We need a four-wheel electric delivery robot for pavements, with a lockable cargo box. It drives itself while someone watches over the mobile network. A few shops have agreed to run a pilot, so the first robots must be with them this season, and we'll build about 20 a year while we learn. Expect changes between batches. Shop staff will do repairs with hand tools, and they must be able to change the battery without taking the robot apart.

Each trip carries one 400 x 300 x 200 mm crate of up to 20 kg. Only the recipient can get at it, with a code sent to their phone, and staff need a way in when the power is dead. Loaded, it should do at least 1 m/s, climb 20% ramps and 50 mm steps, and stay put on a ramp when switched off. It has to turn round on a path 1.2 m wide. We want 2.5 hours on a charge, at the 130 W average we expect on our routes. Charging happens indoors, with the 24 V, 5 A lead-acid or lithium chargers we can get anywhere.

Keep it under 660 mm wide so it gets through garden gates, 800 mm long and 750 mm high. The exception is a flag, which must fly above 1 m so drivers see it. Two people lift it into a van, so 60 kg empty at most. It works in rain and puddle spray but never wades. Anyone standing on either side must be able to stop it, and that can't depend on software. If it breaks down, one person has to be able to push it home.

The designer's answer:

## What the pavement asks of each wheel

I budget 45 kg empty, but the pieces add up to an estimated 54 kg, and the parts that the last table still asks for, larger batteries aside, add about 2. I therefore load the drives with 56 + 20 = 76 kg, which is 746 N in all and 186 N a wheel. The tyre is 318 mm across.

- **20% ramp:** 746 x 0.196 x 0.159 / 4 = 5.8 N m a wheel, and about 6.3 with rolling drag.
- **50 mm step:** 186 N x √(159² − 109²) mm = 21.5 N m.
- **Jolts:** I take 3 g, so the cargo presses with about 600 N.

## Turning on a 1.2 m path

| Layout | Worked at this robot's sizes | Result |
|---|---|---|
| Steered front wheels | 402 mm wheelbase, 40° lock: outer wheel's circle 1.66 m | too wide |
| Two driven wheels, two castors | Even a 318 mm castor pair needs 396 N to mount 50 mm; two driven wheels grip with 0.7 x 373 = 261 N | sticks at the step |
| Four fixed, driven wheels | sweeps 2√(360² + 296²) = 932 mm | chosen |

The price is scrubbing. A spin on the spot takes 0.7 x 186 x 402/642 x 0.159 = 13.0 N m a wheel, and more on dry concrete. The 500 mm track is wider than the 402 mm wheelbase to hold this down.

## Where four long motors go

A geared 120 W motor with brake and encoder is 189 mm long.

| Place | Worked at the brief's limits | Result |
|---|---|---|
| In line with each axle | 660 mm wide leaves about 422 mm inside the chassis; two motors leave 44 mm for two 40 mm shafts | no room for bearings |
| In the wheel | 189 mm in a 92 mm wheel | brake and encoder stand in the spray |
| Beside the axle, by chain | left and right motors pass each other | chosen |

Each motor sits 84 mm from its axle at 45°, ahead of it on the right and behind it on the left. An 06B chain runs from 14 to 26 teeth. The motor gives 6 N m rated and 15 peak, so the wheel gets 10.8 and 27 (x 26/14 x 0.97). That covers the ramp continuously, and the step and the spin briefly. Speed is 135 x 14/26 = 73 rpm, or 1.2 m/s.

The motor plate slides 5 mm out to take up chain wear. A peak chain pull of 15 / 0.0214 = 701 N would tilt so long a motor, so a fork on the opposite wall holds its tail.

## Axles in bent sheet

Each 20 mm axle runs in two self-aligning flange bearings 96 mm apart, one outside the tub and one on an inner wall. They swivel, so the bent sheets needn't line up exactly. In a full sideways skid the axle sees 186 x 62 + 130 x 159 = 32.2 N m at the outer bearing, which is 41 MPa in the solid C45 section. Even trebled by the collar's sharp shoulder, that is about half of the 250 or so that C45 bears in reversed bending. The bore from its inner end and the thread in its outer end both stop short of that point.

## A box above the tyres

At the full 660 mm, a box could sit between the tyres and be 90 mm lower. That spends all the width, and leaves no sheltered gap for the air intake and the cable entry. I put the box on four 90 mm posts instead, 46 mm above the tyres.

The frame is 20 mm slotted profile. Panels and fittings move along its slots, which suits changes between batches.

## Lid and lock

Two friction hinges of 2.5 N m hold the lid where it is left, against about 3.9 N m of its own weight. An electric slam bolt locks it, and the computer has the control board draw the bolt for the recipient. Without power, a key pushes the bolt's release slider. Lifting one side of the loaded robot by the lid's lip puts about 430 N on the latch, which is rated at 1,500 N.

## Power, stopping, air

Two 12 V, 22 Ah lead-acid blocks give 528 Wh. They are heavy, but sold everywhere. The trip needs 130 x 2.5 = 325 Wh, or 62% of that; 18 Ah blocks, sold in the same case size, would have to give 75%, about all that they can in 2.5 h when new. Four motors at their 14.5 A limit draw 58 A and the electronics up to 2.4 A, about the 60 A fuse's rating; after 10 s the drivers fall back to 5.8 A a motor.

One stop button sits in a well in the rear panel, 600 mm up. It is about 300 mm in from either side, so each side of the box has a button too, 585 mm up. These two stand on the panel's face, because two more wells would leave the crate only 298 mm. All three are wired in series. One channel breaks the contactor's coil and the brake supply, the other holds their transistors off. Spring brakes give 0.5 x 26 x 26/14 = 24 N m a wheel.

Charging gas needs 28 x 0.05 x 12 cells x 8 mA/Ah x 22 Ah / 1000 = 3.0 cm² of vent. The intake under the box has 13 cm² and the outlet 7.

A depth camera and a small camera look forward, and two ultrasonic sensors look out of each end. The flag's rod is also the mobile aerial. Six leads cross from box to chassis through couplers, no two of which mate wrongly.

## Pieces at 20 a year

Nothing here waits for a mould or die.

| Pieces | Material | Process and what it asks |
|---|---|---|
| Tub, end plates, bearing walls | aluminium 5052-H32, 2.5 and 3 mm | laser, brake; end plates welded in; inside radius equal to thickness |
| Trays, forks, deck, panels, lid, ribs | 5052-H32, 1 to 3 mm | laser, brake where bent |
| Rails, uprights, posts, mast | 6063-T6 profile | saw, drill, tap |
| Motor plate; whip clamps | 6061-T6 | laser and drill; mill |
| Axle; hub; spacer | C45; 7075-T6; stainless 303 | turn; axle seats ground, hub keyway broached |
| Hoods, ducts, camera cover, stop well, side buttons' guards | PETG | filament printing; threads in metal inserts |
| Gaskets and pads | foam, EPDM, silicone | cut from sheet |
| Control board | FR4 | etched and populated |

Wheels, gear motors, chains, sprockets, bearing units, batteries, drivers, computer, hinges and latch are bought.

## Building and servicing

Axles go out through the tub's sides, then the inner walls slide over their ends. Motors, chains, forks, batteries and deck follow from above, then posts, box and lid, with the wheels last.

The batteries lift out through the open box: four screws in the floor hatch, six in the deck hatch, two in the clamp bar. The deck hatch, 200 x 272, is larger than the 196 x 260 opening above it and has to be tilted and turned to come out. Six couplers, four screws and two cable clips free the whole box. Chains are oiled through ports in the end plates, under covers that need a spanner. The box's outer screws take pin-in-hex keys, 2.5 and 3 mm, which come with each robot.

## Check

| Target | Verdict |
|---|---|
| 20 a year, first units this season | no special tooling; delivery of bought parts, and time for the changes asked for below, to be confirmed |
| Crate 400 x 300 x 200, 20 kg | met: opening about 490 x 330 inside the stop buttons' guards and the latch's slider, clear height about 237; at 3 g each of the two cross rails under the crate sees at most 300 x 410 / 4 / 687 = 45 MPa, of about 170 |
| Recipient's code, staff key | latch and key do this, and the box's outer screws have pin-in-hex heads, since a plain hex key would undo the hinges and panels from outside; software to be tested |
| 1 m/s | met: 1.2 |
| 20% ramp, and holding there | met: about 6.3 of 10.8 N m with even load, an estimated 7.8 on the worst wheel; brakes 24 N m |
| 50 mm step | 21.5 of 27 N m; to be tested |
| 1.2 m path | met: 932 mm |
| 2.5 h at 130 W | met when new: 22 x 0.75 x 24 / 130 = 3.0 h, but only 2.4 once age or cold takes a fifth, a miss that needs blocks of at least 130 x 2.5 / (24 x 0.75 x 0.8) = 22.6 Ah, more for both at once, and room for them; to be tested, in the cold too |
| 24 V, 5 A charging indoors | met with a lead-acid charger, not a lithium one: fused at 7.5 A; vents above 3.0 cm²; the socket needs a marking that keeps lithium chargers off, and whether lead-acid alone will do is still to be asked |
| 660 x 800 x 750 | met: 592 wide, 720 long, 665 high at the hinges |
| Flag above 1 m | met: from about 1.17 to 1.33 m |
| 60 kg empty | an estimated 54, over my own 45 budget, and about 56 with the parts still asked for here, to which larger batteries would add; the first robot must be weighed |
| Rain and spray | to be tested |
| Stop from both sides, without software | partly missed: a button on each side and one at the rear work without software, but with one contactor and no certified safety relay, so it needs a second contactor in series under a safety relay, their wiring to be worked out; reaching the buttons while the robot drives is to be tested |
| Pushed home by one person | partly missed: a key switch frees the brakes with a dead controller, but with flat batteries only on the charger, so the brakes need a small reserve battery, sized for the walk home; the effort through 48:1 gearing, and to swing four fixed wheels round a corner, is to be worked out and tested |
| Battery change, hand tools | met: 12 screws and the terminals; other repairs, with the box and deck off, are to be tried by shop staff |
| Drives itself, watched remotely | partly missed: nothing looks sideways, so both sides need sensors that guard the 932 mm circle, their type and reach to be worked out; the driving itself is to be tested |

Other weak spots stay open. The batteries last perhaps 200 to 300 full discharges, and the buyer has yet to say whether replacing them that often is acceptable. More than about 200 N near a corner of the lid's lip bends its rib, though it stays locked; the rib must be made stiffer. The side buttons' leads lie open in the box, where a tilted crate can catch them: a torn lead stops the robot, but a crushed one could bypass a button. They need ducts before release, which aren't drawn yet. The gussets brace the posts lengthwise only, so sideways sway must be worked out and needs a test, with crosswise gussets added if it proves too great.

The second contactor, its safety relay, the reserve battery and the side sensors are not in the model below yet, and all of them must be added before release. Room in the tub for the second contactor, its relay and the reserve battery is still to be shown.

design.py (build123d, millimetres) builds the pieces and their assembly, and ends with product, the parts list, where each made piece names the folder of its shop programs. Its other words: bodies: what moves as one, the first standing still; joins: how the copies of a body hold; joints: a tree, each at 0 in the pose drawn; after: joints that move first; holds_by: the pair that keeps a setting, or hand, or load; stops: copies that meet at the end of a range; couples: gears, screws, belts and cables; followers: pushed along until they touch; rolls: how it runs on the floor; cables: drawn only; order: each copy with the way it comes from, and how far; show: about six seconds of the product at work; along: threaded on before the wire is fixed; carries: the load of its use; yearly: how many are made in a year; spec: the ratings, loads, sizes and flows of such a product; drives: what moves each axis; tools: tool points with their payload. Part 1 of 4:

FILE: design.py
"""Four-wheel skid-steer delivery robot: a cargo box on posts over a chassis with four chain drives.

The front is +x, the right side -y. The left drive side is the right one turned half round.
"""
import math

from build123d import *


# ---------------------------------------------------------------- sizes
PLATE, END_T, SHEET = 3, 2.5, 1.5  # chassis plate; end plates; lid, hatches and brackets
PANEL, SIDE_T = 1.2, 1  # end panels, floor and deck; side panels, which have an upright in the middle
CLEAR = {3: 3.4, 4: 4.5, 5: 5.5, 6: 6.6, 8: 9}  # clearance holes, ISO 273
PITCH = {3: 0.5, 4: 0.7, 5: 0.8, 6: 1, 8: 1.25}
CLINCH_HOLE, STUD_HOLE, STANDOFF_HOLE, STANDOFF_L = 6.4, 5, 4.2, 8  # M5 clinch nut and stud, M3 clinch standoff
PLAY = 0.5  # of a fitting in a cut and powder-coated hole
SEAL, SEAL_GAP, CUP_FOAM, CUP_GAP = 1.5, 1.2, 2, 1.4  # rubber washers, and the gaskets behind the panels' windows: each free and squeezed

# Wheels
TYRE_D, WHEELBASE = 318, 402
TYRE_W, TRACK = 92, 500
AXLE_Z = TYRE_D / 2
TREAD_BLOCKS = 60
RIM_D, BEAD_D, RIM_W, RIM_T = 176, 152, 64, 1.2  # 6 inch two-part rim
WHEEL_PCD, WHEEL_BOLTS, VALVE_R = 100, 5, 64

# Slotted profile 20 x 20, slot 6
RAIL, SLOT, LIP, SLOT_INSIDE, SLOT_DEPTH, WEB, CORE = 20, 6.2, 1.6, 12, 6.5, 1.5, 4.2
RAIL_THREAD, KEY_HOLE = 14, 4.5  # depth of the M5 in a rail's end; hole for its hex key
NUT_L, NUT_W, NUT_T, NUT_NECK, NUT_END, NUT_BALL = 12, 8, 4, 0.8, 4, 3  # slot nuts

# Chassis
LENGTH, TUB_Z, TUB_H = 600, 90, 164
TUB_W, TUB_LIP, FRAME_W = 360, 32, 348
FLOOR_Z, FRAME_Z = TUB_Z + PLATE, TUB_Z + TUB_H
END_X, RAIL_X, RAIL_Y = LENGTH / 2 - END_T, (LENGTH - RAIL) / 2, (FRAME_W - RAIL) / 2
FRAME_BOLTS, WASHER_D, WASHER_T = (-220, -110, 110, 220), 15, 1  # along each long rail; their washers bridge its slot
DECK_FOAM, DECK_GAP, DECK_SEAL, DRIP = 5, 3.4, 8, 11  # gasket: free, squeezed, wide; the deck's turned-down ends
DECK_Z, COAMING_Y = FRAME_Z + RAIL, TUB_W / 2 - TUB_LIP
DECK_TOP, COAMING_Z = DECK_Z + PANEL, DECK_Z - DECK_GAP  # the tub's rim stands inside the rails
DECK_SCREWS = [(s * x, t * RAIL_Y, 0) for x in (65, 165, 262) for s in (-1, 1) for t in (-1, 1)]
POST_L, GUSSET, GUSSET_HOLES = 90, 75, (44, 64)

# The batteries lift out through a hatch in the deck and one in the box's floor
DECK_WINDOW, DECK_HATCH, DECK_HATCH_FOAM, DECK_HATCH_GAP = (164, 256), (200, 272), 3, 2  # its gasket: free, squeezed
DECK_HATCH_SCREWS = [(x, y) for x in (-91, 91) for y in (-115, 0, 115)]
JOIST_X, FLOOR_WINDOW, FLOOR_HATCH = 108, (196, 260), (234, 276)  # a cross rail under each long edge
FLOOR_HATCH_SCREWS = [(s * JOIST_X, y, 90) for s in (-1, 1) for y in (-100, 100)]

# A covered port in line with each chain, to oil it and try its slack; a drain in each corner of the tub
PORT_Y, PORT_Z, PORT_D = 122, 222, 35
PORT_LAP, PORT_EAR, PORT_PITCH = 6, 16, 52  # its cover laps the edge and has an ear for each of two studs
PORT_STUDS = [(s * PORT_PITCH / 2, 0) for s in (-1, 1)]
PORT_FOAM, PORT_GAP = 3, 2  # gasket: free, squeezed
DRAIN_D, DRAIN_SPOTS = 12, [(x, y) for x in (-278, 278) for y in (-152, 152)]

# A hatch in each end plate; air comes in on the deck, under the box, and leaves above the front hatch
HATCH_Z, HATCH, HATCH_COVER = 147, (168, 78), (208, 96)
HATCH_STUDS = [(x, y) for x in (-94, 94) for y in (-30, 30)]
HATCH_FOAM, HATCH_GAP = 4, 2.8  # gasket: free, squeezed
ISOLATOR_AT, RELEASE_AT, SOCKET_AT = (0, 4), (-60, 4), (60, 16)  # on the rear cover
LUG_W, LUG_OUT = 3, 12.7  # the key switch's lug, in a notch of its hole
FAN, FAN_T, FAN_BORE, FAN_HUB, OUTLET_Z = 60, 25, 57, 31, 229.5
FAN_HOLES = [(x, y) for x in (-25, 25) for y in (-25, 25)]
GRILLE_W, GRILLE_PITCH, GRILLE = 5, 8, (24, 44, 53, 56, 53, 44, 24)  # slots: 14 cm2 in all
HOOD, HOOD_H, HOOD_WALL, HOOD_MOUTH, FILTER_D, FILTER_T = 66, 27, 1.8, 38, 60, 6
FAN_AT, INTAKE, INTAKE_GAP, WEIR = (-WHEELBASE / 2, -10), 84, 6, 13  # the hood's skirt and its collar's windows begin so far over the deck

# Box
BOX_H, BOX_Z = 290, FRAME_Z + RAIL + POST_L
BOX_W = 450
BOX_TOP, BOX_MIDDLE, BOX_RAIL_Y = BOX_Z + BOX_H, BOX_Z + BOX_H / 2, (BOX_W - RAIL) / 2
LOAD_Z = BOX_Z + RAIL + PANEL  # the top of its floor
PANEL_PITCH = 20
FLOOR_SCREWS = [(x, s * BOX_RAIL_Y, 0) for x in (-145, 145) for s in (-1, 1)]
LID_L, LID_GAP, LID_LIP = 606, 2.8, 18  # the lid stands out over the right panel, as a grip
LID_FOAM, LID_SEAL = 4, 6  # gasket: free, wide
RIB_Y, RIB_L, RIB_H, RIB_W, RIB_EDGE = -155, 540, 20, 22, 10  # under the lid
STAY_X, STAY_Y, STAY_EYE = 150, 30, 13  # its stays
LID_Z, LID_W = BOX_TOP + LID_GAP, BOX_W + 2 * SIDE_T
HINGE_X, HINGE_L, HINGE_T, HINGE_BARREL, HINGE_PITCH, LID_OPEN = 190, 90, 4, 10, 60, 100
HINGE_Y, HINGE_Z = LID_W / 2 + 6, LID_Z + SHEET + HINGE_T / 2
HINGE_REACH, HINGE_DROP = 41, HINGE_Z - BOX_TOP + RAIL / 2  # from the pin to the screws
CROSS_X, CROSS_L = HINGE_X + HINGE_PITCH / 2, 346  # a rib from each hinge's outer screw to the long rib
CROSS_Y = RIB_Y + RIB_EDGE + 1 + CROSS_L / 2
CROSS_HOLE = HINGE_Y - HINGE_REACH - CROSS_Y
LOCK_Y, LOCK_D, LOCK_FLAT, LOCK_L, LOCK_CAM = -126, 19, 16, 30, 40
STRIKER_AT, STRIKER, STRIKER_HOLES = (-20, -186), (96, 30, 2), (-38, -14, 14, 38)  # its plate under the lid
LOOP_WIRE, LOOP_W, LOOP_DROP = 5, 16, 31  # its loop: wire, width inside, depth inside from the lid
LATCH, LATCH_PITCH, BOLT, BOLT_LAP, BOLT_STROKE = (70, 28, 32), 100, 10, 7, 8  # the electric bolt, which passes through the loop
LATCH_X, SLIDER, SLIDER_DROP = STRIKER_AT[0] + 4 + LATCH[0] / 2, (4, 21, 10), 14  # the lock's cam pushes the slider
STOP_Z, STOP_TRAVEL, PANEL_HOLE = 600, 5, 22 + PLAY  # stop button, in a well in the rear panel
WELL, WELL_DEPTH, WELL_PITCH = (100, 56), 30, 116
GUARD_W, GUARD_TOP, GUARD_FOOT, GUARD_OUT, GUARD_PITCH = 44, 9, 72, 60, 24  # over its contacts, from the top rail's slot
SIDE_STOP_X, SIDE_STOP_Z, SIDE_GUARD_L, SIDE_GUARD_OUT = -36, 585, 44, 29  # a stop button on each side panel; its guard, from the middle upright's slot

# Mast, flag and cameras
MAST_X = LENGTH / 2 + PANEL + RAIL / 2
MAST_SCREWS, MAST_TIES = (394, 624), 90  # from inside; pitch of the screws that tie the panel to its rails there
CLAMP_L, CLAMP_H, CLAMP_T, CLAMP_EDGE, CLAMP_DROP = 24, 32, 14, 9, 9
CLAMP_Z, CLAMP_SET = (418, 644), 16  # heights of the clamps' screws; set screw below them
WHIP_D, WHIP_OUT, WHIP_BORE = 6, 8.5, 6.3
WHIP_Z, FLAG_Z, FLAG_W = CLAMP_Z[0] + CLAMP_DROP - CLAMP_H, 1184, 106
FLAG_H = 145
EYE_Y, EYE_Z, EYE_D, EYE_L, EYE_STUD = 28, 376, 20, 18, 10  # the small camera at the mast's foot
BRACKET_H, BRACKET_OUT = 24, 13
AERIAL, AERIAL_Y, AERIAL_Z = (18, 24, 6), 25, 632  # satellite aerial beside the mast's top; its bracket's upper screw
DEPTH_Y, DEPTH_Z, DEPTH_W, DEPTH_H, DEPTH_L, DEPTH_PROUD = -110, 520, 96, 32, 26, 3  # depth camera
DEPTH_PITCH, COVER_PITCH, COVER_FLOOR, COVER_WALL = 45, 114, 3, 5
COVER_WINDOW, WINDOW_R, INSERT_DEPTH = (DEPTH_W + 1, DEPTH_H + 1), 6.5, 9
COVER_H, WELL_H = (depth - PANEL - CUP_GAP + COVER_FLOOR for depth in (DEPTH_L - DEPTH_PROUD, WELL_DEPTH))

# Self-aligning flange bearing units KFL004
UNIT_L, UNIT_W, UNIT_PITCH, UNIT_HOLE, UNIT_FLANGE, UNIT_BOSS, UNIT_H = 90, 55, 71, 10, 8, 50, 16
BEARING_BORE, BEARING_D, BEARING_W, BEARING_AT = 20, 42, 12, 2
RING_D, RING_L, RING_SCREW_AT, RING_SCREW_TURNS = 27, 21, 19, (30, 150)
UNIT_STUD, UNIT_WASHER, AXLE_HOLE = 8, 1.6, 35
FLOAT = 1  # between each inner bearing and its axle's shoulder; its set screws are locked last
WALL_Y = 100  # the inner walls' inside faces

# Chain stage, ISO 606 06B-1
CHAIN_PITCH, ROLLER, LINKS, MOTOR_TEETH, AXLE_TEETH = 9.525, 6.35, 38, 14, 26
TOOTH_W, SPROCKET_L, SPROCKET_END, MOTOR_SLANT = 5.3, 25, 142, 45
CHAIN_LET_OUT, CHAIN_TAKE_UP = 1, 5  # each motor slides so far toward its axle and away from it: 2.7% of wear
CHAIN_Y = SPROCKET_END - SPROCKET_L + TOOTH_W / 2
MOTOR_HUB, AXLE_HUB, SET_SCREW_AT = 30, 40, 12.5

# Axle and hub, from the robot's middle plane outward
AXLE_FROM, AXLE_TO, AXLE_SCREW, AXLE_THREAD = 76, 258, 8, 16
AXLE_BORE, AXLE_BORE_DEPTH = 11, 84  # drilled from the inner end, and solid where the wheel's moment is greatest
SEAT_D, SPROCKET_BORE, COLLAR_D, HUB_BORE, SLIP = 19.985, 22, 25, 20, 0.04  # the bearing seats are g6, and go in by hand
KEY_L, KEY_AT, KEYS = 20, (130, 243), {4: (2.5, 1.8), 6: (3.5, 2.8)}  # DIN 6885: depths in shaft and hub
OUTER_RING = TUB_W / 2 + BEARING_AT
HUB_D, HUB_FLANGE, HUB_BACK, HUB_SEAT, HUB_WINDOW, HUB_WINDOW_PCD = 118, 5, 24, 10, 24, 74
HUB_NOSE, HUB_FRONT, HUB_RECESS, DISC_T = 38, 24, 31, 6
SPACER_L = TRACK / 2 - HUB_BACK - OUTER_RING - RING_L

# Gear motor and its plate
GEAR_D, GEAR_L, CAN_D, CAN_L, BRAKE_D, BRAKE_L, ENCODER_D, ENCODER_L = 56, 58, 58, 92, 46, 25, 38, 14
MOTOR_BOSS, MOTOR_PCD, SHAFT_D, SHAFT_L, LEAD_UP, LEAD_AT = 28, 44, 12, 40, 34, 72
MOTOR_PLATE, SINK_D = 8, 11.2
PLATE_BOLTS = [(-15, 46), (-35, 28), (-35, -28), (-15, -46)]  # along and across the line of centres
PLATE_EDGE = [(30, 13), (-10, 56), (-22, 56), (-44, 34)]
# A fork on the other wall carries each motor's tail
CAN_END = GEAR_L + CAN_L - WALL_Y - PLATE  # past the robot's middle plane
FORK_GAP, FORK_W, FORK_LAP, FORK_FOOT, FORK_REACH = 20, 46, 68, (-44, 0), 55
FORK_Y = math.sqrt(CAN_D ** 2 - FORK_GAP ** 2) / 2  # the can nests between its prongs
FORK_BOLTS = [(-33, 46), (-11, 46)]  # the slots' middles, along and across the line of centres
STRAP_W, STRAP_T, STRAP_AT, FORK_NUT_HOLE = 9, 0.7, (7, 62), 8.7  # two straps, from the can's end

# Batteries and electrics
BATTERY = (77, 181, 167)
BATTERY_X, POLE_X, POLE_Y, POLE_DROP, POLE_POCKET = 38.75, 23, 78, 8, 24
TRAY_PAD, SIDE_PAD, BAR_PAD, BAR_GAP, BAR_W, BAR_SCREW, BAR_END = 2, 2, 6, 4, 60, 117, 125
BATTERY_Z = FLOOR_Z + SHEET + TRAY_PAD
BAR_Z = BATTERY_Z + BATTERY[2] + BAR_GAP
TRAY_IN, TRAY_LIP, TRAY_WINDOW = (158.5, 185), 20, (50, 150)
WALL_TOP, WALL_FLANGE, WALL_STUD_Y, WALL_STUDS, WALL_END_Z, SHIM = 186, 28, 119, (-250, -110, 110, 250), 134, 1
WAY_X, WAY_Z, WAY_D, WALL_WINDOW = 104, 146, 20, (150, 50)  # cable ways in the walls; the window beside the batteries
LEAD_HOLE, CLIP_UP, COUPLER_L, COUPLER_DROP = 18, 4, 40, 11  # grommets, whose holes pass the plugs; cable clips; in-line plugs
SHELF_X, SHELF_L, SHELF_TOP, SHELF_W, SHELF_H = WHEELBASE / 2, 132, 96, 136, 16
SHELF_STUDS = [(x, y) for x in (-59, 59) for y in (-45, 45)]
POWER_W, POWER_H = 148, 20  # the rear tray lifts fuse block and contactor over the hatch's sill
POWER_Z = FLOOR_Z + POWER_H
BOARD = (92, 128, 1.6)
BOARD_Z = FLOOR_Z + SHELF_H - SHEET + STANDOFF_L
BOARD_HOLES = [(x, y) for x in (-22, 22) for y in (-59, 0, 59)]  # under the gap between the front motors
PLUGS = {"front right motor": (0, 57), "rear right motor": (-35.5, 57), "front left motor": (0, -57), "rear left motor": (-35.5, -57),
         "front left sonar": (-41, 44), "rear left sonar": (-41, 32), "left driver": (-41, 18.5), "fan": (-41, 5), "coil": (-40, -5.5),
         "right driver": (-41, -18.5), "rear right sonar": (-41, -32), "front right sonar": (-41, -44),
         "supply": (39, 54), "computer power": (40, 15), "computer link": (41, 2), "latch": (41, -14), "stop": (39, -30), "release": (40, -48)}
COMPUTER, COMPUTER_ROW = (74, 110, 34), 26  # on the front cover; its upper row of sockets
COMPUTER_HOLES = [(x, y) for x in (-27, 27) for y in (-45, 45)]
FUSE_X, FUSE_L, FUSE_H, FUSE_FOOT, FUSE_POLE = -225, 110, 30, 64, 12  # behind the rear hatch
FUSE_WAYS = {"main": 35, "charger": -10, "board": -35}
CONTACTOR_X, CONTACTOR_STUD, CONTACTOR_FOOT, FOOT_T = -180, 11, 30, 4
ISOLATOR, ISOLATOR_L, CONTACTS_L, SOCKET_L, SOCKET_HOLE = 44, 36, 47, 15, 16 + PLAY
SONAR_Y, SONAR_Z, SONAR_D, SONAR_L = 150, 190, 18, 40
ENTRY_AT, ENTRY, ENTRY_WINDOW, ENTRY_PITCH, ENTRY_STEP = (145, 45), (30, 84, 16), (20, 48), 68, 7.5  # the split frame on the deck
ENTRY_LEADS = {"whip": 3, "eye": 3, "latch": 3.5, "depth camera": 4, "aerial": 3, "stop": 3.5}  # through it, from right to left
# No two leads' couplers mate: diameter, colour, grams, kind
COUPLER_KINDS = {"whip": (10, "violet", 9, "FAKRA coaxial plug and jack, code D, 50 ohm to 6 GHz"), "aerial": (10, "blue", 9, "FAKRA coaxial plug and jack, code C, 50 ohm to 6 GHz"),
                 "depth camera": (14, "black", 14, "locking USB 3 type C plug and socket"), "eye": (8, "grey", 8, "shielded plug and socket M8, code B, 5 poles, for USB 2"),
                 "latch": (8, "black", 8, "plug and socket M8, code A, 4 poles, 30 V 3 A"), "stop": (13, "yellow", 16, "plug and socket M12, code A, 4 poles, 250 V 4 A")}
STOP_DIP, STOP_LANE = (-10, 150), (-160, 172)  # where the stop button's lead comes down to the deck; its way round the floor's hatch
LOOP_X, LOOP_LOW, LOOP_HIGH = 96, 157, 184  # the computer's service loops, under the front motors
AERIAL_LANE = 58  # down the box's front
# Ducts over the leads in the cargo space, from the floor up to what each lead serves
DUCT_W, DUCT_D, DUCT_WALL, DUCT_WAY, DUCT_PITCH, DUCT_FOOT, LATCH_LEAD = 28, 48, 1.6, 34, 42, 2, 20
DUCTS = {"Stop duct": (STOP_Z - WELL[1] / 2 - COVER_WALL, DUCT_D), "Latch duct": (BOX_TOP - RAIL / 2 - LATCH[2], DUCT_D),  # how high it reaches; how deep it is there
         "Camera duct": (DEPTH_Z - COVER_WINDOW[1] / 2 - COVER_WALL, CUP_GAP + COVER_H)}
DRIVER, DRIVER_Z, DRIVER_PAD, DRIVER_GAP = (105, 70, 28), 202.5, 1, 0.8
DRIVER_HOLES = [(x, y) for x in (-47.5, 47.5) for y in (-27.5, 27.5)]  # between the tyres

X, Y, Z = Vector(1, 0, 0), Vector(0, 1, 0), Vector(0, 0, 1)
UP, DOWN = (Align.CENTER, Align.CENTER, Align.MIN), (Align.CENTER, Align.CENTER, Align.MAX)
FLIP = Rot(180, 0, 0)


# ---------------------------------------------------------------- helpers
def at(point, out=Z, along=None):
    """A place whose z points out and whose x points along."""
    return Location(Plane(origin=point, z_dir=out, x_dir=along))


def lift(places, height):
    return [place * Pos(0, 0, height) for place in places]


def behind(places, depth):
    """The places on the far face of a wall, looking the other way."""
    return [place * Pos(0, 0, -depth) * FLIP for place in places]


def circle_of(diameter, count, start=0):
    return [Rot(0, 0, start + k * 360 / count) * Pos(diameter / 2, 0, 0) for k in range(count)]


def slot_places(spots):
    """Places for (x, y, direction of the slot beneath)."""
    return [Location((x, y, 0), (0, 0, turn)) for x, y, turn in spots]


def corners_at(sketch, *points):
    return [sketch.vertices().sort_by_distance(Vector(point))[0] for point in points]


def bent_section(path, t):
    """The section of sheet t thick along a right-angled middle line, with an inside radius of t."""
    points = [Vector(point) for point in path]
    ways = [(b - a).normalized() for a, b in zip(points, points[1:])]
    normals = [Vector(-way.Y, way.X) * t / 2 for way in ways]
    shifts = [normals[0], *(a + b for a, b in zip(normals, normals[1:])), normals[-1]]
    with BuildSketch() as section:
        Polygon(*[p - s for p, s in zip(points, shifts)], *[p + s for p, s in zip(points, shifts)][::-1], align=None)
        for k in range(1, len(points) - 1):
            inward = shifts[k] * ways[k - 1].cross(ways[k]).Z
            fillet(corners_at(section, points[k] + inward), t)
            fillet(corners_at(section, points[k] - inward), 2 * t)
    return section.sketch


def pitch_radius(teeth):
    return CHAIN_PITCH / 2 / math.sin(math.pi / teeth)


def chain_centres():
    """The distance at which the chain's links just close round both sprockets, and the slant of its runs."""
    centres = CHAIN_PITCH * LINKS / 4
    for _ in range(8):
        slant = math.asin((pitch_radius(AXLE_TEETH) - pitch_radius(MOTOR_TEETH)) / centres)
        wrapped = AXLE_TEETH * (0.5 + slant / math.pi) + MOTOR_TEETH * (0.5 - slant / math.pi)
        centres = (LINKS - wrapped) * CHAIN_PITCH / 2 / math.cos(slant)
    return centres, slant


CENTRES, RUN_SLANT = chain_centres()
MOTOR_AT = Vector(CENTRES, 0).rotate(Axis.Z, MOTOR_SLANT)
MOTOR_FRAME = Pos(MOTOR_AT) * Rot(0, 0, MOTOR_SLANT)
SLOT_L, SLOT_SHIFT = CHAIN_TAKE_UP + CHAIN_LET_OUT, (CHAIN_TAKE_UP - CHAIN_LET_OUT) / 2
FORK_SPOTS = [(MOTOR_FRAME * Pos(x + SLOT_SHIFT, y)).position for x, y in FORK_BOLTS]  # its bolts, from the axle as the motor's own wall sees it
UNIT_STUDS = circle_of(UNIT_PITCH, 2)
RING_SCREWS = [Rot(0, 0, turn) * at((0, 0, RING_SCREW_AT), X, Z) for turn in RING_SCREW_TURNS]
WHEEL_HOLES = circle_of(WHEEL_PCD, WHEEL_BOLTS, 180 / WHEEL_BOLTS)
HUB_WINDOWS = circle_of(HUB_WINDOW_PCD, WHEEL_BOLTS, 180 / WHEEL_BOLTS)


def rail_outline():
    # The corners of the slotted profile, anticlockwise
    half, web = RAIL / 2, WEB / math.sqrt(2)
    slot = [(half, SLOT / 2), (half - LIP, SLOT / 2), (half - LIP, SLOT_INSIDE / 2), (SLOT_INSIDE / 2 + web, SLOT_INSIDE / 2), (half - SLOT_DEPTH, half - SLOT_DEPTH - web)]
    side = [(half, 0.6 - half), *[(x, -y) for x, y in slot], *slot[::-1], (half, half - 0.6)]
    return [Vector(point).rotate(Axis.Z, turn) for turn in (0, 90, 180, 270) for point in side]


def panel_screws(width, middle=False):
    """Two screws in the rail and two in the upright at each corner, and at the middle upright."""
    x, y = (width - RAIL) / 2, (BOX_H - RAIL) / 2
    spots = [spot for s in (-1, 1) for t in (-1, 1) for step in (PANEL_PITCH, 2 * PANEL_PITCH)
             for spot in ((s * (x - step), t * y, 0), (s * x, t * (y - step), 90))]
    if middle:
        spots += [(s * PANEL_PITCH, t * y, 0) for s in (-1, 1) for t in (-1, 1)]
        spots += [(0, t * (y - step), 90) for t in (-1, 1) for step in (PANEL_PITCH, 2 * PANEL_PITCH)]
    return slot_places(spots)


GUSSET_SCREWS = slot_places([(d, RAIL / 2, 0) for d in GUSSET_HOLES] + [(RAIL / 2, d, 90) for d in GUSSET_HOLES])
MAST_TIE_SCREWS = slot_places([(s * MAST_TIES / 2, t * (BOX_H - RAIL) / 2, 0) for s in (-1, 1) for t in (-1, 1)])
HINGE_SCREWS = [s * HINGE_X + t * HINGE_PITCH / 2 for s in (-1, 1) for t in (-1, 1)]
LID_SPOTS = [(s * x, y) for x, y in ((STAY_X, RIB_Y), (CROSS_X, CROSS_Y - CROSS_HOLE)) for s in (-1, 1)]  # flush studs for its ribs and striker
LID_SPOTS += [(STRIKER_AT[0] + x, STRIKER_AT[1]) for x in STRIKER_HOLES]
DUCT_FEET = dict(zip(DUCTS, slot_places([(-LENGTH / 2, 0, 0), (LATCH_X + LATCH_LEAD, -BOX_W / 2, 90), (LENGTH / 2, DEPTH_Y, 180)])))  # on the panels, x inward
DUCT_SCREWS = slot_places([(RAIL / 2, s * DUCT_PITCH / 2, 90) for s in (-1, 1)])
FLOOR_WAYS = [(foot * Pos(DUCT_WAY, 0)).position for foot in DUCT_FEET.values()]
# Flush studs in the tub's floor and in the rear tray
WALL_SPOTS = [(x, s * WALL_STUD_Y) for x in WALL_STUDS for s in (-1, 1)]
FOOT_SPOTS = [(x, s * y) for x, y in ((FUSE_X, FUSE_FOOT), (CONTACTOR_X, CONTACTOR_FOOT)) for s in (-1, 1)]
SHELF_SPOTS = [(s * SHELF_X + x, y) for s in (1, -1) for x, y in SHELF_STUDS]


# ---------------------------------------------------------------- chassis
def make_tub():
    # Its lips carry the rails and turn up inside them to a rim for the deck's gasket
    side, top, rim = (TUB_W - PLATE) / 2, TUB_H - PLATE / 2, COAMING_Y + PLATE / 2
    half = [(side, PLATE / 2), (side, top), (rim, top), (rim, COAMING_Z - TUB_Z)]
    section = bent_section([(-y, z) for y, z in half[::-1]] + half, PLATE)
    with BuildPart() as tub:
        extrude(Plane.YZ * section, LENGTH / 2, both=True)
        with BuildSketch(Plane.XZ):  # through both sides
            with Locations(*[(s * WHEELBASE / 2, AXLE_Z - TUB_Z) for s in (-1, 1)]):
                Circle(AXLE_HOLE / 2)
                with Locations(*UNIT_STUDS):
                    Circle(UNIT_STUD / 2)
            with Locations(*[(x, DRIVER_Z - TUB_Z + y) for x, y in DRIVER_HOLES]):
                Circle((3 + PLAY) / 2)
        extrude(amount=TUB_W, both=True, mode=Mode.SUBTRACT)
        with Locations(*WALL_SPOTS, *SHELF_SPOTS):
            Hole(STUD_HOLE / 2, PLATE)
        with Locations(*DRAIN_SPOTS):
            Hole(DRAIN_D / 2, PLATE)
        with Locations(*[(x, s * RAIL_Y, TUB_H) for x in FRAME_BOLTS for s in (-1, 1)]):
            Hole(CLINCH_HOLE / 2, PLATE)
    return tub.part


def grille():
    # Too narrow for a finger; with the holes for a hood's screws
    with BuildSketch() as slots:
        for k, length in enumerate(GRILLE):
            with Locations((0, (k - len(GRILLE) // 2) * GRILLE_PITCH)):
                SlotOverall(length, GRILLE_W)
        with Locations(*FAN_HOLES):
            Circle(CLEAR[4] / 2)
    return slots.sketch


def make_rear_plate():
    # Fills an end of the tub up to its rim; y is the height above the ground
    side, lip = TUB_W / 2 - PLATE, FRAME_Z - PLATE
    half = [(side, FLOOR_Z), (side, lip), (COAMING_Y, lip), (COAMING_Y, COAMING_Z)]
    with BuildPart() as plate:
        with BuildSketch() as outline:
            Polygon(*half, *[(-x, y) for x, y in half[::-1]], align=None)
            for (x, y), radius in zip(half, (PLATE, PLATE, 2 * PLATE)):
                fillet(corners_at(outline, (x, y), (-x, y)), radius)
            with Locations((-SONAR_Y, SONAR_Z), (SONAR_Y, SONAR_Z)):
                Circle((SONAR_D + PLAY) / 2, mode=Mode.SUBTRACT)
            with Locations((-WALL_STUD_Y, WALL_END_Z), (WALL_STUD_Y, WALL_END_Z), *[(x, HATCH_Z + y) for x, y in HATCH_STUDS]):
                Circle(STUD_HOLE / 2, mode=Mode.SUBTRACT)
            with Locations((0, HATCH_Z)):
                RectangleRounded(*HATCH, 4, mode=Mode.SUBTRACT)
            with Locations((-PORT_Y, PORT_Z), (PORT_Y, PORT_Z)):
                Circle(PORT_D / 2, mode=Mode.SUBTRACT)
                with Locations(*PORT_STUDS):
                    Circle(STUD_HOLE / 2, mode=Mode.SUBTRACT)
        extrude(amount=END_T)
    return plate.part


def make_front_plate():
    # Warm air and the batteries' gas leave just under the deck
    with BuildPart() as plate:
        add(make_rear_plate())
        extrude(Pos(0, OUTLET_Z) * grille(), END_T, dir=Z, mode=Mode.SUBTRACT)
    return plate.part


def hatch_outline():
    with BuildSketch() as outline:
        RectangleRounded(*HATCH_COVER, 6)
        with Locations(*HATCH_STUDS):
            Circle(CLEAR[6] / 2, mode=Mode.SUBTRACT)
    return outline.sketch


def make_front_cover():
    # Carries the computer and leads its heat out; the control board and its fuse lie behind it
    with BuildPart() as cover:
        extrude(hatch_outline(), PLATE)
        with Locations(*[(y, x) for x, y in COMPUTER_HOLES]):
            Hole(CLEAR[4] / 2, PLATE)
    return cover.part


def make_rear_cover():
    # Carries isolator, brake release and charging socket; the fuse block lies behind it
    with BuildPart() as cover:
        extrude(hatch_outline(), PLATE)
        with Locations(ISOLATOR_AT, RELEASE_AT):
            Hole(PANEL_HOLE / 2, PLATE)
        with Locations(RELEASE_AT):  # IEC 60947-5-1
            Box(LUG_W + PLAY, LUG_OUT + PLAY, PLATE, align=(Align.CENTER, Align.MIN, Align.MIN), mode=Mode.SUBTRACT)
        with Locations(SOCKET_AT):
            Hole(SOCKET_HOLE / 2, PLATE)
    return cover.part


def make_hatch_gasket():
    with BuildPart() as gasket:
        with BuildSketch():
            add(hatch_outline())
            RectangleRounded(*HATCH, 4, mode=Mode.SUBTRACT)
        extrude(amount=HATCH_FOAM)
    return gasket.part


def port_outline():
    with BuildSketch() as outline:
        Circle(PORT_D / 2 + PORT_LAP)
        SlotCenterToCenter(PORT_PITCH, PORT_EAR)
        fillet(outline.vertices().sort_by_distance((0, 0, 0))[:4], 4)
        with Locations(*PORT_STUDS):
            Circle(CLEAR[6] / 2, mode=Mode.SUBTRACT)
    return outline.sketch


def make_port_cover():
    # Keeps fingers from the chain: a fixed guard to ISO 14120, which comes off only with a spanner
    with BuildPart() as cover:
        extrude(port_outline(), PANEL)
    return cover.part


def make_port_gasket():
    with BuildPart() as gasket:
        with BuildSketch():
            add(port_outline())
            Circle(PORT_D / 2, mode=Mode.SUBTRACT)
        extrude(amount=PORT_FOAM)
    return gasket.part


def make_vent_hood():
    # Keeps rain off the outlet; its mouth, of 7 cm2 past the filter, looks down, along -y
    with BuildPart() as hood:
        with BuildSketch():
            RectangleRounded(HOOD, HOOD, 4)
        extrude(amount=HOOD_H)
        with BuildSketch(Plane.XY.offset(HOOD_WALL)):
            RectangleRounded(HOOD - 2 * HOOD_WALL, HOOD_MOUTH, 2)
            with Locations((0, -HOOD / 2)):
                RectangleRounded(HOOD_MOUTH, 2 * (HOOD - HOOD_WALL), 2)
        extrude(amount=HOOD_H, mode=Mode.SUBTRACT)
        with Locations(*[(x, y, HOOD_H) for x, y in FAN_HOLES]):
            Hole(2.5, INSERT_DEPTH)  # M4 heat-set inserts
        with Locations((0, 0, HOOD_H)):
            Hole(FILTER_D / 2, FILTER_T)
    return hood.part


def make_intake_hood():
    # From its roof, z toward the deck. Air passes under the skirt and rises at 0.8 m/s, too slowly to carry spray, to the windows in the collar
    bore, window = FILTER_D / 2 - 1, HOOD_H - HOOD_WALL - WEIR
    with BuildPart() as hood:
        with BuildSketch():
            RectangleRounded(INTAKE, INTAKE, 10)
        extrude(amount=HOOD_H - INTAKE_GAP)
        with BuildSketch(Plane.XY.offset(HOOD_WALL)):
            RectangleRounded(INTAKE - 2 * HOOD_WALL, INTAKE - 2 * HOOD_WALL, 10 - HOOD_WALL)
        extrude(amount=HOOD_H, mode=Mode.SUBTRACT)
        with BuildSketch():
            Circle(FILTER_D / 2 + HOOD_WALL)
            with Locations(*FAN_HOLES):
                Circle(6)
            Circle(bore, mode=Mode.SUBTRACT)
        extrude(amount=HOOD_H)
        with BuildSketch(Plane.XY.offset(HOOD_WALL)):
            with Locations(*[place for start in (-23, 0, 23) for place in circle_of(FILTER_D, 4, start)]):
                Rectangle(6, 9)
        extrude(amount=window, mode=Mode.SUBTRACT)
        with Locations(*[(x, y, HOOD_H) for x, y in FAN_HOLES]):
            Hole(2.5, INSERT_DEPTH + 2)  # M4 heat-set inserts
        with Locations((0, 0, HOOD_H)):
            Hole(FILTER_D / 2, FILTER_T)
    return hood.part


def make_vent_filter():
    # Coarse open-cell foam over a grille, against spray and dust
    with BuildPart() as mat:
        Cylinder(FILTER_D / 2, FILTER_T, align=UP)
    return mat.part


def make_bearing_wall():
    # Carries the inner bearings and motors of one side, and the other side's motor tails; y is the height above the axles, z points outward
    floor, top, bar, mid = FLOOR_Z - AXLE_Z, WALL_TOP - AXLE_Z, BAR_Z - AXLE_Z, PLATE / 2
    tip, reach = END_X - SHIM, PLATE + WALL_FLANGE
    end, foot, ear = tip - 2 * PLATE, floor + 2 * PLATE, WALL_END_Z - AXLE_Z
    tower = [(45, top), (27, 45), (27, 96), (-35, 96), (-52, top)]  # between two motors
    outline = [(-end, foot), (end, foot), (end, top - 20), (tip, top - 20), (tip, top),
               *[(WHEELBASE / 2 + x, y) for x, y in tower],
               (BAR_W, top), (BAR_W / 2, bar - 20), (BAR_W / 2, bar - 2 * PLATE), (-BAR_W / 2, bar - 2 * PLATE), (-BAR_W / 2, bar - 20), (-BAR_W, top),
               *[(x - WHEELBASE / 2, y) for x, y in tower], (-tip, top), (-tip, top - 20), (-end, top - 20)]
    floor_flange = bent_section([(foot + 5, mid), (floor + mid, mid), (floor + mid, reach)], PLATE)
    end_flange = bent_section([(end - 5, mid), (tip - mid, mid), (tip - mid, reach)], PLATE)
    bar_flange = bent_section([(bar - 10, mid), (bar - mid, mid), (bar - mid, BAR_END - WALL_Y)], PLATE)
    with BuildPart() as wall:
        with BuildSketch() as web:
            Polygon(*outline, align=None)
            fillet(corners_at(web, *[(s * WHEELBASE / 2 + x, y) for s in (-1, 1) for x, y in tower], (BAR_W, top), (-BAR_W, top)), 6)
            with GridLocations(WHEELBASE, 0, 2, 1):
                Circle(AXLE_HOLE / 2, mode=Mode.SUBTRACT)
                with Locations(*UNIT_STUDS):
                    Circle(UNIT_STUD / 2, mode=Mode.SUBTRACT)
                with Locations(*[MOTOR_FRAME * Pos(x + SLOT_SHIFT, y) for x, y in PLATE_BOLTS]):
                    SlotCenterToCenter(SLOT_L, CLEAR[6], mode=Mode.SUBTRACT)
                with Locations(*[(-spot.X, spot.Y) for spot in FORK_SPOTS]):
                    Circle(FORK_NUT_HOLE / 2, mode=Mode.SUBTRACT)
            with Locations((-end, top - 20 - PLATE), (end, top - 20 - PLATE)):
                SlotCenterToCenter(2 * PLATE, 2 * PLATE, mode=Mode.SUBTRACT)  # a round relief over each end flange
            with Locations(*[(s * WAY_X, WAY_Z - AXLE_Z) for s in (-1, 1)]):
                Circle(WAY_D / 2, mode=Mode.SUBTRACT)
            with Locations((0, WAY_Z - AXLE_Z)):
                RectangleRounded(*WALL_WINDOW, 12, mode=Mode.SUBTRACT)
        extrude(amount=PLATE)
        for s in (-1, 1):
            extrude(Plane.YZ.offset(s * 185) * floor_flange, 97, both=True)
            extrude(Plane.XZ.offset(-ear) * (end_flange if s > 0 else end_flange.mirror(Plane.YZ)), 26, both=True)
        extrude(Plane.YZ * bar_flange, BAR_W / 2, both=True)
        forks = [Plane((x, floor, reach), Z, Y) for x in WALL_STUDS] + [Plane((s * tip, ear, reach), Z, X) for s in (-1, 1)]
        with BuildSketch(*forks):  # they slide onto the studs, over the axles' free ends
            SlotCenterToCenter(2 * (WALL_Y + reach - WALL_STUD_Y + FLOAT), 5 + PLAY)
        extrude(amount=PLATE, both=True, mode=Mode.SUBTRACT)
        with Locations(at((0, bar, BAR_SCREW - WALL_Y), Y)):
            Hole(CLINCH_HOLE / 2, PLATE)
    return wall.part


def make_motor_plate():
    # Slides on the wall along x to take up the chain
    with BuildPart() as plate:
        with BuildSketch() as outline:
            Polygon(*PLATE_EDGE, *[(x, -y) for x, y in PLATE_EDGE[::-1]], align=None)
            fillet(outline.vertices(), 8)
            Circle(MOTOR_BOSS / 2 + 0.15, mode=Mode.SUBTRACT)
            with Locations(*PLATE_BOLTS):
                Circle(3, mode=Mode.SUBTRACT)  # tapped M6
        extrude(amount=MOTOR_PLATE)
        with Locations(*lift(circle_of(MOTOR_PCD, 4), MOTOR_PLATE)):
            CounterSinkHole(CLEAR[5] / 2, SINK_D / 2, counter_sink_angle=90)
    return plate.part


def make_tail_fork():
    # About its motor's axis, x along the line of centres, z from the wall; edgewise to the chain's pull, so that the motor can't tilt
    root, half, (low, high) = WALL_Y - CAN_END, FORK_W / 2, FORK_FOOT
    tip, knee, mid = root + FORK_LAP, 5 * PLATE, FORK_Y + PLATE / 2
    waist = (half, root - 14), (-half, root)
    section = bent_section([(FORK_REACH, PLATE / 2), (mid, PLATE / 2), (mid, knee)], PLATE)
    with BuildPart() as fork:
        extrude(Plane.YZ.offset(low) * section, high - low, dir=X)
        with BuildSketch(Plane.XZ.offset(-FORK_Y)) as blade:
            Polygon((low, knee), (high, knee), waist[0], (half, tip), (-half, tip), waist[1], align=None)
            fillet(corners_at(blade, *waist), 10)
            with Locations((0, tip)):
                RectangleRounded(FORK_GAP, 2 * (FORK_LAP + 4), 2, mode=Mode.SUBTRACT)
            fillet(blade.vertices().group_by(Axis.Y)[-1], 1)
        extrude(amount=-PLATE)
        with BuildSketch():
            with Locations(*FORK_BOLTS):
                SlotCenterToCenter(SLOT_L, CLEAR[6] + PLAY)  # it slides with the motor
        extrude(amount=PLATE, mode=Mode.SUBTRACT)
    return fork.part


def tray_windows():
    # Each battery stands on the rim of its case
    with BuildSketch() as windows:
        with GridLocations(2 * BATTERY_X, 0, 2, 1):
            RectangleRounded(*TRAY_WINDOW, 8)
    return windows.sketch


def make_battery_tray():
    with BuildPart() as tray:
        Box(TRAY_IN[0] - 2 * SHEET, TRAY_IN[1] - 2 * SHEET, SHEET, align=UP)
        for plane, across, along in ((Plane.XZ, *TRAY_IN), (Plane.YZ, *TRAY_IN[::-1])):
            lip = (across + SHEET) / 2
            section = bent_section([(-lip, TRAY_LIP), (-lip, SHEET / 2), (lip, SHEET / 2), (lip, TRAY_LIP)], SHEET)
            extrude(plane * section, along / 2 - 8, both=True)
        extrude(tray_windows(), SHEET, mode=Mode.SUBTRACT)
    return tray.part


def make_tray_pad():
    with BuildPart() as pad:
        with BuildSketch():
            RectangleRounded(TRAY_IN[0] - 6, TRAY_IN[1] - 6, 5)
            add(tray_windows(), mode=Mode.SUBTRACT)
        extrude(amount=TRAY_PAD)
    return pad.part


def make_clamp_bar():
    # Presses the batteries down and ties the two walls
    with BuildPart() as bar:
        with BuildSketch():
            RectangleRounded(BAR_W, 2 * BAR_END, 5)
            with GridLocations(0, 2 * BAR_SCREW, 1, 2):
                Circle(CLEAR[5] / 2, mode=Mode.SUBTRACT)
        extrude(amount=PLATE)
    return bar.part


def make_bar_pad():
    # Bears on the batteries' flat tops, takes up their tolerance, and covers the poles of one that is turned round
    with BuildPart() as pad:
        with BuildSketch():
            RectangleRounded(BAR_W - 4, POLE_POCKET, 3)
        extrude(amount=BAR_PAD)
    return pad.part


def make_side_pad():
    # Fills the batteries' play in their tray without gripping them
    with BuildPart() as pad:
        Box(120, TRAY_LIP - 6, SIDE_PAD, align=UP)
    return pad.part


def make_driver_pad():
    # Leads a driver's heat into the tub and seals its screw holes
    with BuildPart() as pad:
        with BuildSketch():
            RectangleRounded(*DRIVER[:2], 3)
            with Locations(*DRIVER_HOLES):
                Circle(CLEAR[3] / 2, mode=Mode.SUBTRACT)
        extrude(amount=DRIVER_PAD)
    return pad.part


def shelf(width, height, holes, d):
    step, low, high = (SHELF_TOP - SHEET) / 2, SHEET / 2, height - SHEET / 2
    section = bent_section([(-SHELF_L / 2, low), (-step, low), (-step, high), (step, high), (step, low), (SHELF_L / 2, low)], SHEET)
    with BuildPart() as tray:
        extrude(Plane.XZ * section, width / 2, both=True)
        with Locations(*SHELF_STUDS):
            Hole(CLEAR[6] / 2, SHEET)
        with Locations(*[(x, y, height) for x, y in holes]):
            Hole(d / 2, SHEET)
    return tray.part


def make_electronics_tray():
    # Keeps the board off the tub's floor
    return shelf(SHELF_W, SHELF_H, BOARD_HOLES, STANDOFF_HOLE)


def make_power_tray():
    # Keeps fuse block and contactor off the tub's floor
    return shelf(POWER_W, POWER_H, [(x + SHELF_X, y) for x, y in FOOT_SPOTS], STUD_HOLE)


def make_control_board():
    with BuildPart() as board:
        with BuildSketch():
            Rectangle(*BOARD[:2])
            with Locations(*BOARD_HOLES):
                Circle(1.6, mode=Mode.SUBTRACT)
        extrude(amount=BOARD[2])
    return board.part


def make_deck():
    # Lies on the rails; its ends are turned down over the tub's
    end = LENGTH / 2 + 2 + 1.5 * PANEL
    section = bent_section([(-end, PANEL - DRIP), (-end, PANEL / 2), (end, PANEL / 2), (end, PANEL - DRIP)], PANEL)
    with BuildPart() as deck:
        extrude(Plane.XZ * section, RAIL_Y - (RAIL + 1) / 2, both=True)
        Box(2 * RAIL_X - RAIL - 1, FRAME_W - 2, PANEL, align=UP)  # lifts out between posts and gussets
        with Locations(*slot_places(DECK_SCREWS)):
            Hole(CLEAR[6] / 2, PANEL)
        with BuildSketch():
            with Locations(*[(x, s * (RAIL_Y + RAIL / 2)) for x in FRAME_BOLTS for s in (-1, 1)]):
                SlotCenterToCenter(RAIL, WASHER_D + 2, rotation=90)  # round the washers of the rails' screws
            with Locations(ENTRY_AT):
                RectangleRounded(*ENTRY_WINDOW, 3)  # the leads' plugs pass here, so the deck comes off without them
                with GridLocations(0, ENTRY_PITCH, 1, 2):
                    Circle(CLINCH_HOLE / 2)
            RectangleRounded(*DECK_WINDOW, 6)
            with Locations(*DECK_HATCH_SCREWS):
                Circle(CLINCH_HOLE / 2)
            with Locations(FAN_AT):
                add(grille())
        extrude(amount=PANEL, mode=Mode.SUBTRACT)
    return deck.part


def make_deck_gasket():
    # Presses on the tub's rim; the screws that hold the deck to its rails lie outside it
    length, width = LENGTH - PLATE - 1, 2 * COAMING_Y + PLATE
    with BuildPart() as gasket:
        with BuildSketch():
            RectangleRounded(length + DECK_SEAL, width + DECK_SEAL, 2)
            RectangleRounded(length - DECK_SEAL, width - DECK_SEAL, 2, mode=Mode.SUBTRACT)
        extrude(amount=DECK_FOAM)
    return gasket.part


def deck_hatch_outline():
    with BuildSketch() as outline:
        RectangleRounded(*DECK_HATCH, 8)
        with Locations(*DECK_HATCH_SCREWS):
            Circle(CLEAR[5] / 2, mode=Mode.SUBTRACT)
    return outline.sketch


def make_deck_hatch():
    # Over the batteries; a straight driver reaches its screws through the box's floor
    with BuildPart() as hatch:
        extrude(deck_hatch_outline(), SHEET)
    return hatch.part


def make_deck_hatch_gasket():
    with BuildPart() as gasket:
        with BuildSketch():
            add(deck_hatch_outline())
            RectangleRounded(*DECK_WINDOW, 6, mode=Mode.SUBTRACT)
        extrude(amount=DECK_HATCH_FOAM)
    return gasket.part


def make_gusset():
    with BuildPart() as gusset:
        with BuildSketch() as outline:
            Polygon((0, 0), (GUSSET, 0), (GUSSET, RAIL), (RAIL, GUSSET), (0, GUSSET), align=None)
            fillet(outline.vertices(), 2)
            with Locations(*GUSSET_SCREWS):
                Circle(CLEAR[5] / 2, mode=Mode.SUBTRACT)
        extrude(amount=PLATE)
    return gusset.part


# ---------------------------------------------------------------- slotted profile
# length; ends tapped M5; holes for a hex key, across x; holes for M5 screws, across y
RAILS = {
    "Chassis rail": (LENGTH, (), (), FRAME_BOLTS),
    "Post": (POST_L, (1,), (), ()),
    "Box rail": (LENGTH, (), (-RAIL_X, -JOIST_X, JOIST_X, RAIL_X), ()),
    "Box cross rail": (BOX_W - 2 * RAIL, (-1, 1), (), (-RAIL_Y, RAIL_Y)),
    "Upright": (BOX_H - 2 * RAIL, (), (), ()),
    "Mast": (BOX_H, (), (), ()),
}


def rail(length, tapped, key_holes, screw_holes):
    with BuildPart() as bar:
        with BuildSketch():
            Polygon(*rail_outline(), align=None)
            Circle(CORE / 2, mode=Mode.SUBTRACT)
        extrude(amount=length / 2, both=True)
        for end in tapped:
            with Locations((0, 0, end * length / 2)):
                Hole(2.5, RAIL_THREAD)
        for places, way, d in ((key_holes, X, KEY_HOLE), (screw_holes, Y, CLEAR[5])):
            for z in places:
                with Locations(at((0, 0, z), way)):
                    Hole(d / 2, RAIL)
    return bar.part


def make_chassis_rail():
    return rail(*RAILS["Chassis rail"])


def make_post():
    return rail(*RAILS["Post"])


def make_box_rail():
    return rail(*RAILS["Box rail"])


def make_box_cross_rail():
    return rail(*RAILS["Box cross rail"])


def make_upright():
    return rail(*RAILS["Upright"])


def make_mast():
    return rail(*RAILS["Mast"])


# ---------------------------------------------------------------- box
# It keeps off rain, and drains at its floor's corners.
def side_panel(holes=()):
    with BuildPart() as panel:
        with BuildSketch():
            RectangleRounded(LENGTH + 2 * PANEL, BOX_H, 1)
            with Locations(*panel_screws(LENGTH, middle=True)):
                Circle(CLEAR[5] / 2, mode=Mode.SUBTRACT)
            with GridLocations(RAIL_X, BOX_H - RAIL, 3, 2):
                Circle(KEY_HOLE / 2, mode=Mode.SUBTRACT)  # they stay empty; at the corners a key reaches the cross rails' screws
            for x, y, d in holes:
                with Locations((x, y)):
                    Circle(d / 2, mode=Mode.SUBTRACT)
        extrude(amount=SIDE_T)
    return panel.part


def make_right_panel():
    return side_panel([(SIDE_STOP_X, SIDE_STOP_Z - BOX_MIDDLE, PANEL_HOLE)])


def make_left_panel():
    # Takes the hinges
    return side_panel([(x, (BOX_H - RAIL) / 2, CLEAR[5]) for x in HINGE_SCREWS] + [(-SIDE_STOP_X, SIDE_STOP_Z - BOX_MIDDLE, PANEL_HOLE)])


def end_panel(centre, window, pitch, holes=()):
    # Screwed at its corners like the sides, with a window for a printed cup
    with BuildPart() as panel:
        with BuildSketch():
            RectangleRounded(BOX_W, BOX_H, 1)
            with Locations(*panel_screws(BOX_W), *holes):
                Circle(CLEAR[5] / 2, mode=Mode.SUBTRACT)
            with Locations(centre):
                RectangleRounded(*window, WINDOW_R, mode=Mode.SUBTRACT)
                with GridLocations(pitch, 0, 2, 1):
                    Circle(CLEAR[4] / 2, mode=Mode.SUBTRACT)
        extrude(amount=PANEL)
    return panel.part


def make_rear_panel():
    return end_panel((0, STOP_Z - BOX_MIDDLE), WELL, WELL_PITCH)


def make_front_panel():
    # Holes for the mast and the depth camera
    return end_panel((DEPTH_Y, DEPTH_Z - BOX_MIDDLE), COVER_WINDOW, COVER_PITCH, [*[Pos(0, z - BOX_MIDDLE) for z in MAST_SCREWS], *MAST_TIE_SCREWS])


def make_box_floor():
    # Lies on the bottom rails, notched round the uprights
    with BuildPart() as floor:
        with BuildSketch():
            Rectangle(LENGTH - 1, BOX_W - 1)
            with GridLocations(RAIL_X, 2 * BOX_RAIL_Y, 3, 2):
                Rectangle(RAIL + 1, RAIL + 1, mode=Mode.SUBTRACT)
            RectangleRounded(*FLOOR_WINDOW, 6, mode=Mode.SUBTRACT)
            with Locations(*slot_places(FLOOR_SCREWS + FLOOR_HATCH_SCREWS), *[foot * screw for foot in DUCT_FEET.values() for screw in DUCT_SCREWS]):
                Circle(CLEAR[5] / 2, mode=Mode.SUBTRACT)
            with GridLocations(2 * RAIL_X, 2 * RAIL_Y, 2, 2):
                Circle(CLEAR[5] / 2, mode=Mode.SUBTRACT)
            with Locations(*FLOOR_WAYS):
                Circle(LEAD_HOLE / 2, mode=Mode.SUBTRACT)
        extrude(amount=PANEL)
    return floor.part


def make_floor_hatch():
    # Over the batteries, behind the locked lid
    with BuildPart() as hatch:
        with BuildSketch():
            RectangleRounded(*FLOOR_HATCH, 8)
            with Locations(*slot_places(FLOOR_HATCH_SCREWS)):
                Circle(CLEAR[5] / 2, mode=Mode.SUBTRACT)
        extrude(amount=SHEET)
    return hatch.part

def duct(reach, top_depth):
    """Stands over a grommet in the floor, screwed to the bottom rail and open toward the panel at x = 0."""
    height, knee, neck = reach - LOAD_Z - PLAY, 20, 70
    with BuildPart() as cover:
        with BuildSketch():
            with Locations((RAIL / 2, 0)):
                SlotCenterToCenter(DUCT_PITCH, 14, rotation=90)
            with Locations(*DUCT_SCREWS):
                Circle(CLEAR[5] / 2, mode=Mode.SUBTRACT)
        extrude(amount=DUCT_FOOT)
        for inset, mode in ((0, Mode.ADD), (DUCT_WALL, Mode.SUBTRACT)):
            low, high = DUCT_D - inset, top_depth - inset
            with BuildSketch(Plane.XZ):
                Polygon((0, 0), (low, 0), (low, knee), (high, neck), (high, height), (0, height), align=None)
            extrude(amount=DUCT_W / 2 - inset, both=True, mode=mode)
        with GridLocations(0, DUCT_W + 6, 1, 2):  # lips for the tape
            Box(DUCT_WALL, 6, height, align=(Align.MIN, Align.CENTER, Align.MIN))
    return cover.part


def make_stop_duct():
    return duct(*DUCTS["Stop duct"])


def make_latch_duct():
    return duct(*DUCTS["Latch duct"])


def make_camera_duct():
    return duct(*DUCTS["Camera duct"])


def make_lid():
    with BuildPart() as lid:
        with BuildSketch():
            with Locations((0, -LID_LIP / 2)):
                RectangleRounded(LID_L, LID_W + LID_LIP, 5)
            with Locations(*[(x, HINGE_Y - HINGE_REACH) for x in HINGE_SCREWS]):
                Circle(CLEAR[5] / 2, mode=Mode.SUBTRACT)
            with Locations(*LID_SPOTS):
                Circle(STUD_HOLE / 2, mode=Mode.SUBTRACT)
        extrude(amount=SHEET)
        with BuildSketch():  # the flats keep the lock from turning
            with Locations((0, LOCK_Y)):
                Circle((LOCK_D + PLAY) / 2)
                Rectangle(2 * LOCK_D, LOCK_FLAT + PLAY, mode=Mode.INTERSECT)
        extrude(amount=SHEET, mode=Mode.SUBTRACT)
    return lid.part


def rib(length, hole):
    leg = RIB_EDGE - RIB_W
    section = bent_section([(RIB_EDGE, SHEET / 2), (leg, SHEET / 2), (leg, SHEET - RIB_H)], SHEET)
    with BuildPart() as angle:
        extrude(Plane.YZ * section, length / 2, both=True)
        with GridLocations(2 * hole, 0, 2, 1):
            Hole(CLEAR[5] / 2, SHEET)
    return angle.part


def make_lid_rib():
    # Spreads the latch's pull along the lid's free edge
    return rib(RIB_L, STAY_X)


def make_cross_rib():
    # Carries a hinge's friction across the lid, which so stays flat on its gasket
    return rib(CROSS_L, CROSS_HOLE)


def make_stop_guard():
    # Keeps the cargo off the stop button's contacts; the origin is on the rear top rail's inner face, and x points down
    back = WELL_H + CUP_GAP + 1 - RAIL
    section = bent_section([(-GUARD_TOP, SHEET / 2), (GUARD_TOP, SHEET / 2), (GUARD_TOP, GUARD_OUT), (GUARD_FOOT, GUARD_OUT), (GUARD_FOOT, back)], SHEET)
    with BuildPart() as guard:
        extrude(Plane.XZ * section, GUARD_W / 2, both=True)
        with GridLocations(0, GUARD_PITCH, 1, 2):
            Hole(CLEAR[5] / 2, SHEET)
        with BuildSketch(Plane((GUARD_FOOT, 0, back), Z, X)):
            SlotCenterToCenter(24, 14)  # the lead's way into its duct
        extrude(amount=SHEET, both=True, mode=Mode.SUBTRACT)
    return guard.part


def make_side_guard():
    # Keeps the cargo off a side button's contacts; the origin is on the middle upright's inner face, and x points to the rear
    start, back = RAIL / 2 + 0.5, 1 - RAIL
    with BuildPart() as shell:
        with Locations((1 - RAIL / 2, 0, 0)):
            Box(RAIL + 1, GUARD_W, PLATE, align=(Align.MIN, Align.CENTER, Align.MIN))
        with Locations((start, 0, back)):
            Box(SIDE_GUARD_L, GUARD_W, SIDE_GUARD_OUT - back, align=(Align.MIN, Align.CENTER, Align.MIN))
        with Locations((start + DUCT_WALL, 0, back)):
            Box(SIDE_GUARD_L - 2 * DUCT_WALL, GUARD_W - 2 * DUCT_WALL, SIDE_GUARD_OUT - back - DUCT_WALL, align=(Align.MIN, Align.CENTER, Align.MIN), mode=Mode.SUBTRACT)
        with Locations((start + SIDE_GUARD_L, 0, back)):
            Box(6, 5, 12 - back, align=(Align.CENTER, Align.CENTER, Align.MIN), mode=Mode.SUBTRACT)  # the lead's way
        with GridLocations(0, GUARD_PITCH, 1, 2):
            Hole(CLEAR[5] / 2, PLATE)
    return shell.part


def make_lid_gasket():
    # Soft half-closed foam, 60 N in all, on the top rails' inner lands, where no slot crosses it
    length, width = LENGTH - 2 * RAIL + 1, BOX_W - 2 * RAIL + 1
    with BuildPart() as gasket:
        with BuildSketch():
            RectangleRounded(length + 2 * LID_SEAL, width + 2 * LID_SEAL, 4)
            RectangleRounded(length, width, 2, mode=Mode.SUBTRACT)
        extrude(amount=LID_FOAM)
    return gasket.part


def make_whip_clamp():
    """The origin is on the mast's face, at the screw."""
    with BuildPart() as clamp:
        with Locations((CLAMP_L / 2 - CLAMP_EDGE, CLAMP_DROP - CLAMP_H / 2)):
            Box(CLAMP_L, CLAMP_H, CLAMP_T, align=UP)
        fillet(clamp.edges().filter_by(Axis.Z), 2)
        Hole(CLEAR[5] / 2, CLAMP_T)
        with Locations(at((WHIP_OUT, 0, CLAMP_T / 2), Y)):
            Hole(WHIP_BORE / 2, CLAMP_H)
        with Locations((WHIP_OUT, -CLAMP_SET, CLAMP_T)):
            Hole(2, CLAMP_T / 2)  # tapped M4
    return clamp.part


def make_camera_bracket():
    """Wraps the mast's corner; the origin is on the mast's face, at the screw."""
    reach = RAIL / 2 + EYE_Y
    section = bent_section([(-CLAMP_EDGE, SHEET / 2), (BRACKET_OUT - SHEET / 2, SHEET / 2), (BRACKET_OUT - SHEET / 2, -reach - BRACKET_H / 2)], SHEET)
    with BuildPart() as bracket:
        extrude(Plane.XZ * section, BRACKET_H / 2, both=True)
        Hole(CLEAR[5] / 2, SHEET)
        with Locations(at((BRACKET_OUT, 0, -reach), X)):
            Hole((EYE_STUD + PLAY) / 2, SHEET)
    return bracket.part


def make_aerial_bracket():
    # Holds the aerial level with the box's top, under the lid's way; the origin is on the mast's face, and x points up
    shelf = BOX_TOP - AERIAL[2] - AERIAL_Z - SHEET / 2
    section = bent_section([(-PANEL_PITCH - CLAMP_EDGE, SHEET / 2), (shelf, SHEET / 2), (shelf, AERIAL_Y + (AERIAL[1] - RAIL) / 2)], SHEET)
    with BuildPart() as bracket:
        extrude(Plane.XZ * section, AERIAL[0] / 2, both=True)
        with Locations((0, 0), (-PANEL_PITCH, 0)):
            Hole(CLEAR[5] / 2, SHEET)
    return bracket.part


def cup_outline(window, pitch):
    with BuildSketch() as outline:
        RectangleRounded(*[side + 2 * COVER_WALL for side in window], WINDOW_R + COVER_WALL)
        SlotCenterToCenter(pitch, 13)
    return outline.sketch


def cup(window, pitch, height):
    """Sits behind a window in an end panel, its rim on a gasket."""
    with BuildPart() as shell:
        extrude(cup_outline(window, pitch), height)
        with BuildSketch(Plane.XY.offset(COVER_FLOOR)):
            RectangleRounded(*window, WINDOW_R)
        extrude(amount=height, mode=Mode.SUBTRACT)
        with Locations(*[(s * pitch / 2, 0, height) for s in (-1, 1)]):
            Hole(2.5, INSERT_DEPTH)  # M4 heat-set inserts
    return shell.part


def cup_gasket(window, pitch, hug=0):
    with BuildPart() as gasket:
        with BuildSketch():
            add(cup_outline(window, pitch))
            RectangleRounded(*[side - 2 * hug for side in window], WINDOW_R - hug, mode=Mode.SUBTRACT)
            with GridLocations(pitch, 0, 2, 1):
                Circle(CLEAR[4] / 2, mode=Mode.SUBTRACT)
        extrude(amount=CUP_FOAM)
    return gasket.part


def make_camera_cover():
    # Holds the depth camera in its window and keeps the cargo off it
    with BuildPart() as cover:
        add(cup(COVER_WINDOW, COVER_PITCH, COVER_H))
        with BuildSketch(Plane.XZ):
            with Locations((0, COVER_FLOOR)):
                Polygon((-7, 0), (7, 0), (7, 8), (2, 13), (-2, 13), (-7, 8), align=None)  # the plug's way, behind the gasket
        extrude(amount=DEPTH_H, mode=Mode.SUBTRACT)
        with GridLocations(DEPTH_PITCH, 0, 2, 1):
            Hole(CLEAR[3] / 2, COVER_FLOOR)
    return cover.part


def make_camera_gasket():
    # Stretched round the camera's body and squeezed against the panel
    return cup_gasket(COVER_WINDOW, COVER_PITCH, hug=1)


def make_stop_well():
    # Only the button's crown stands out of the panel
    with BuildPart() as well:
        add(cup(WELL, WELL_PITCH, WELL_H))
        Hole(PANEL_HOLE / 2, COVER_FLOOR)
    return well.part


def make_well_gasket():
    return cup_gasket(WELL, WELL_PITCH)


# ---------------------------------------------------------------- wheel joint: turned pieces, as (diameter, z)
AXLE_L = AXLE_TO - AXLE_FROM
AXLE_SHOULDERS = [y - AXLE_FROM for y in (WALL_Y - BEARING_AT + FLOAT, SPROCKET_END, OUTER_RING, OUTER_RING + RING_L)]
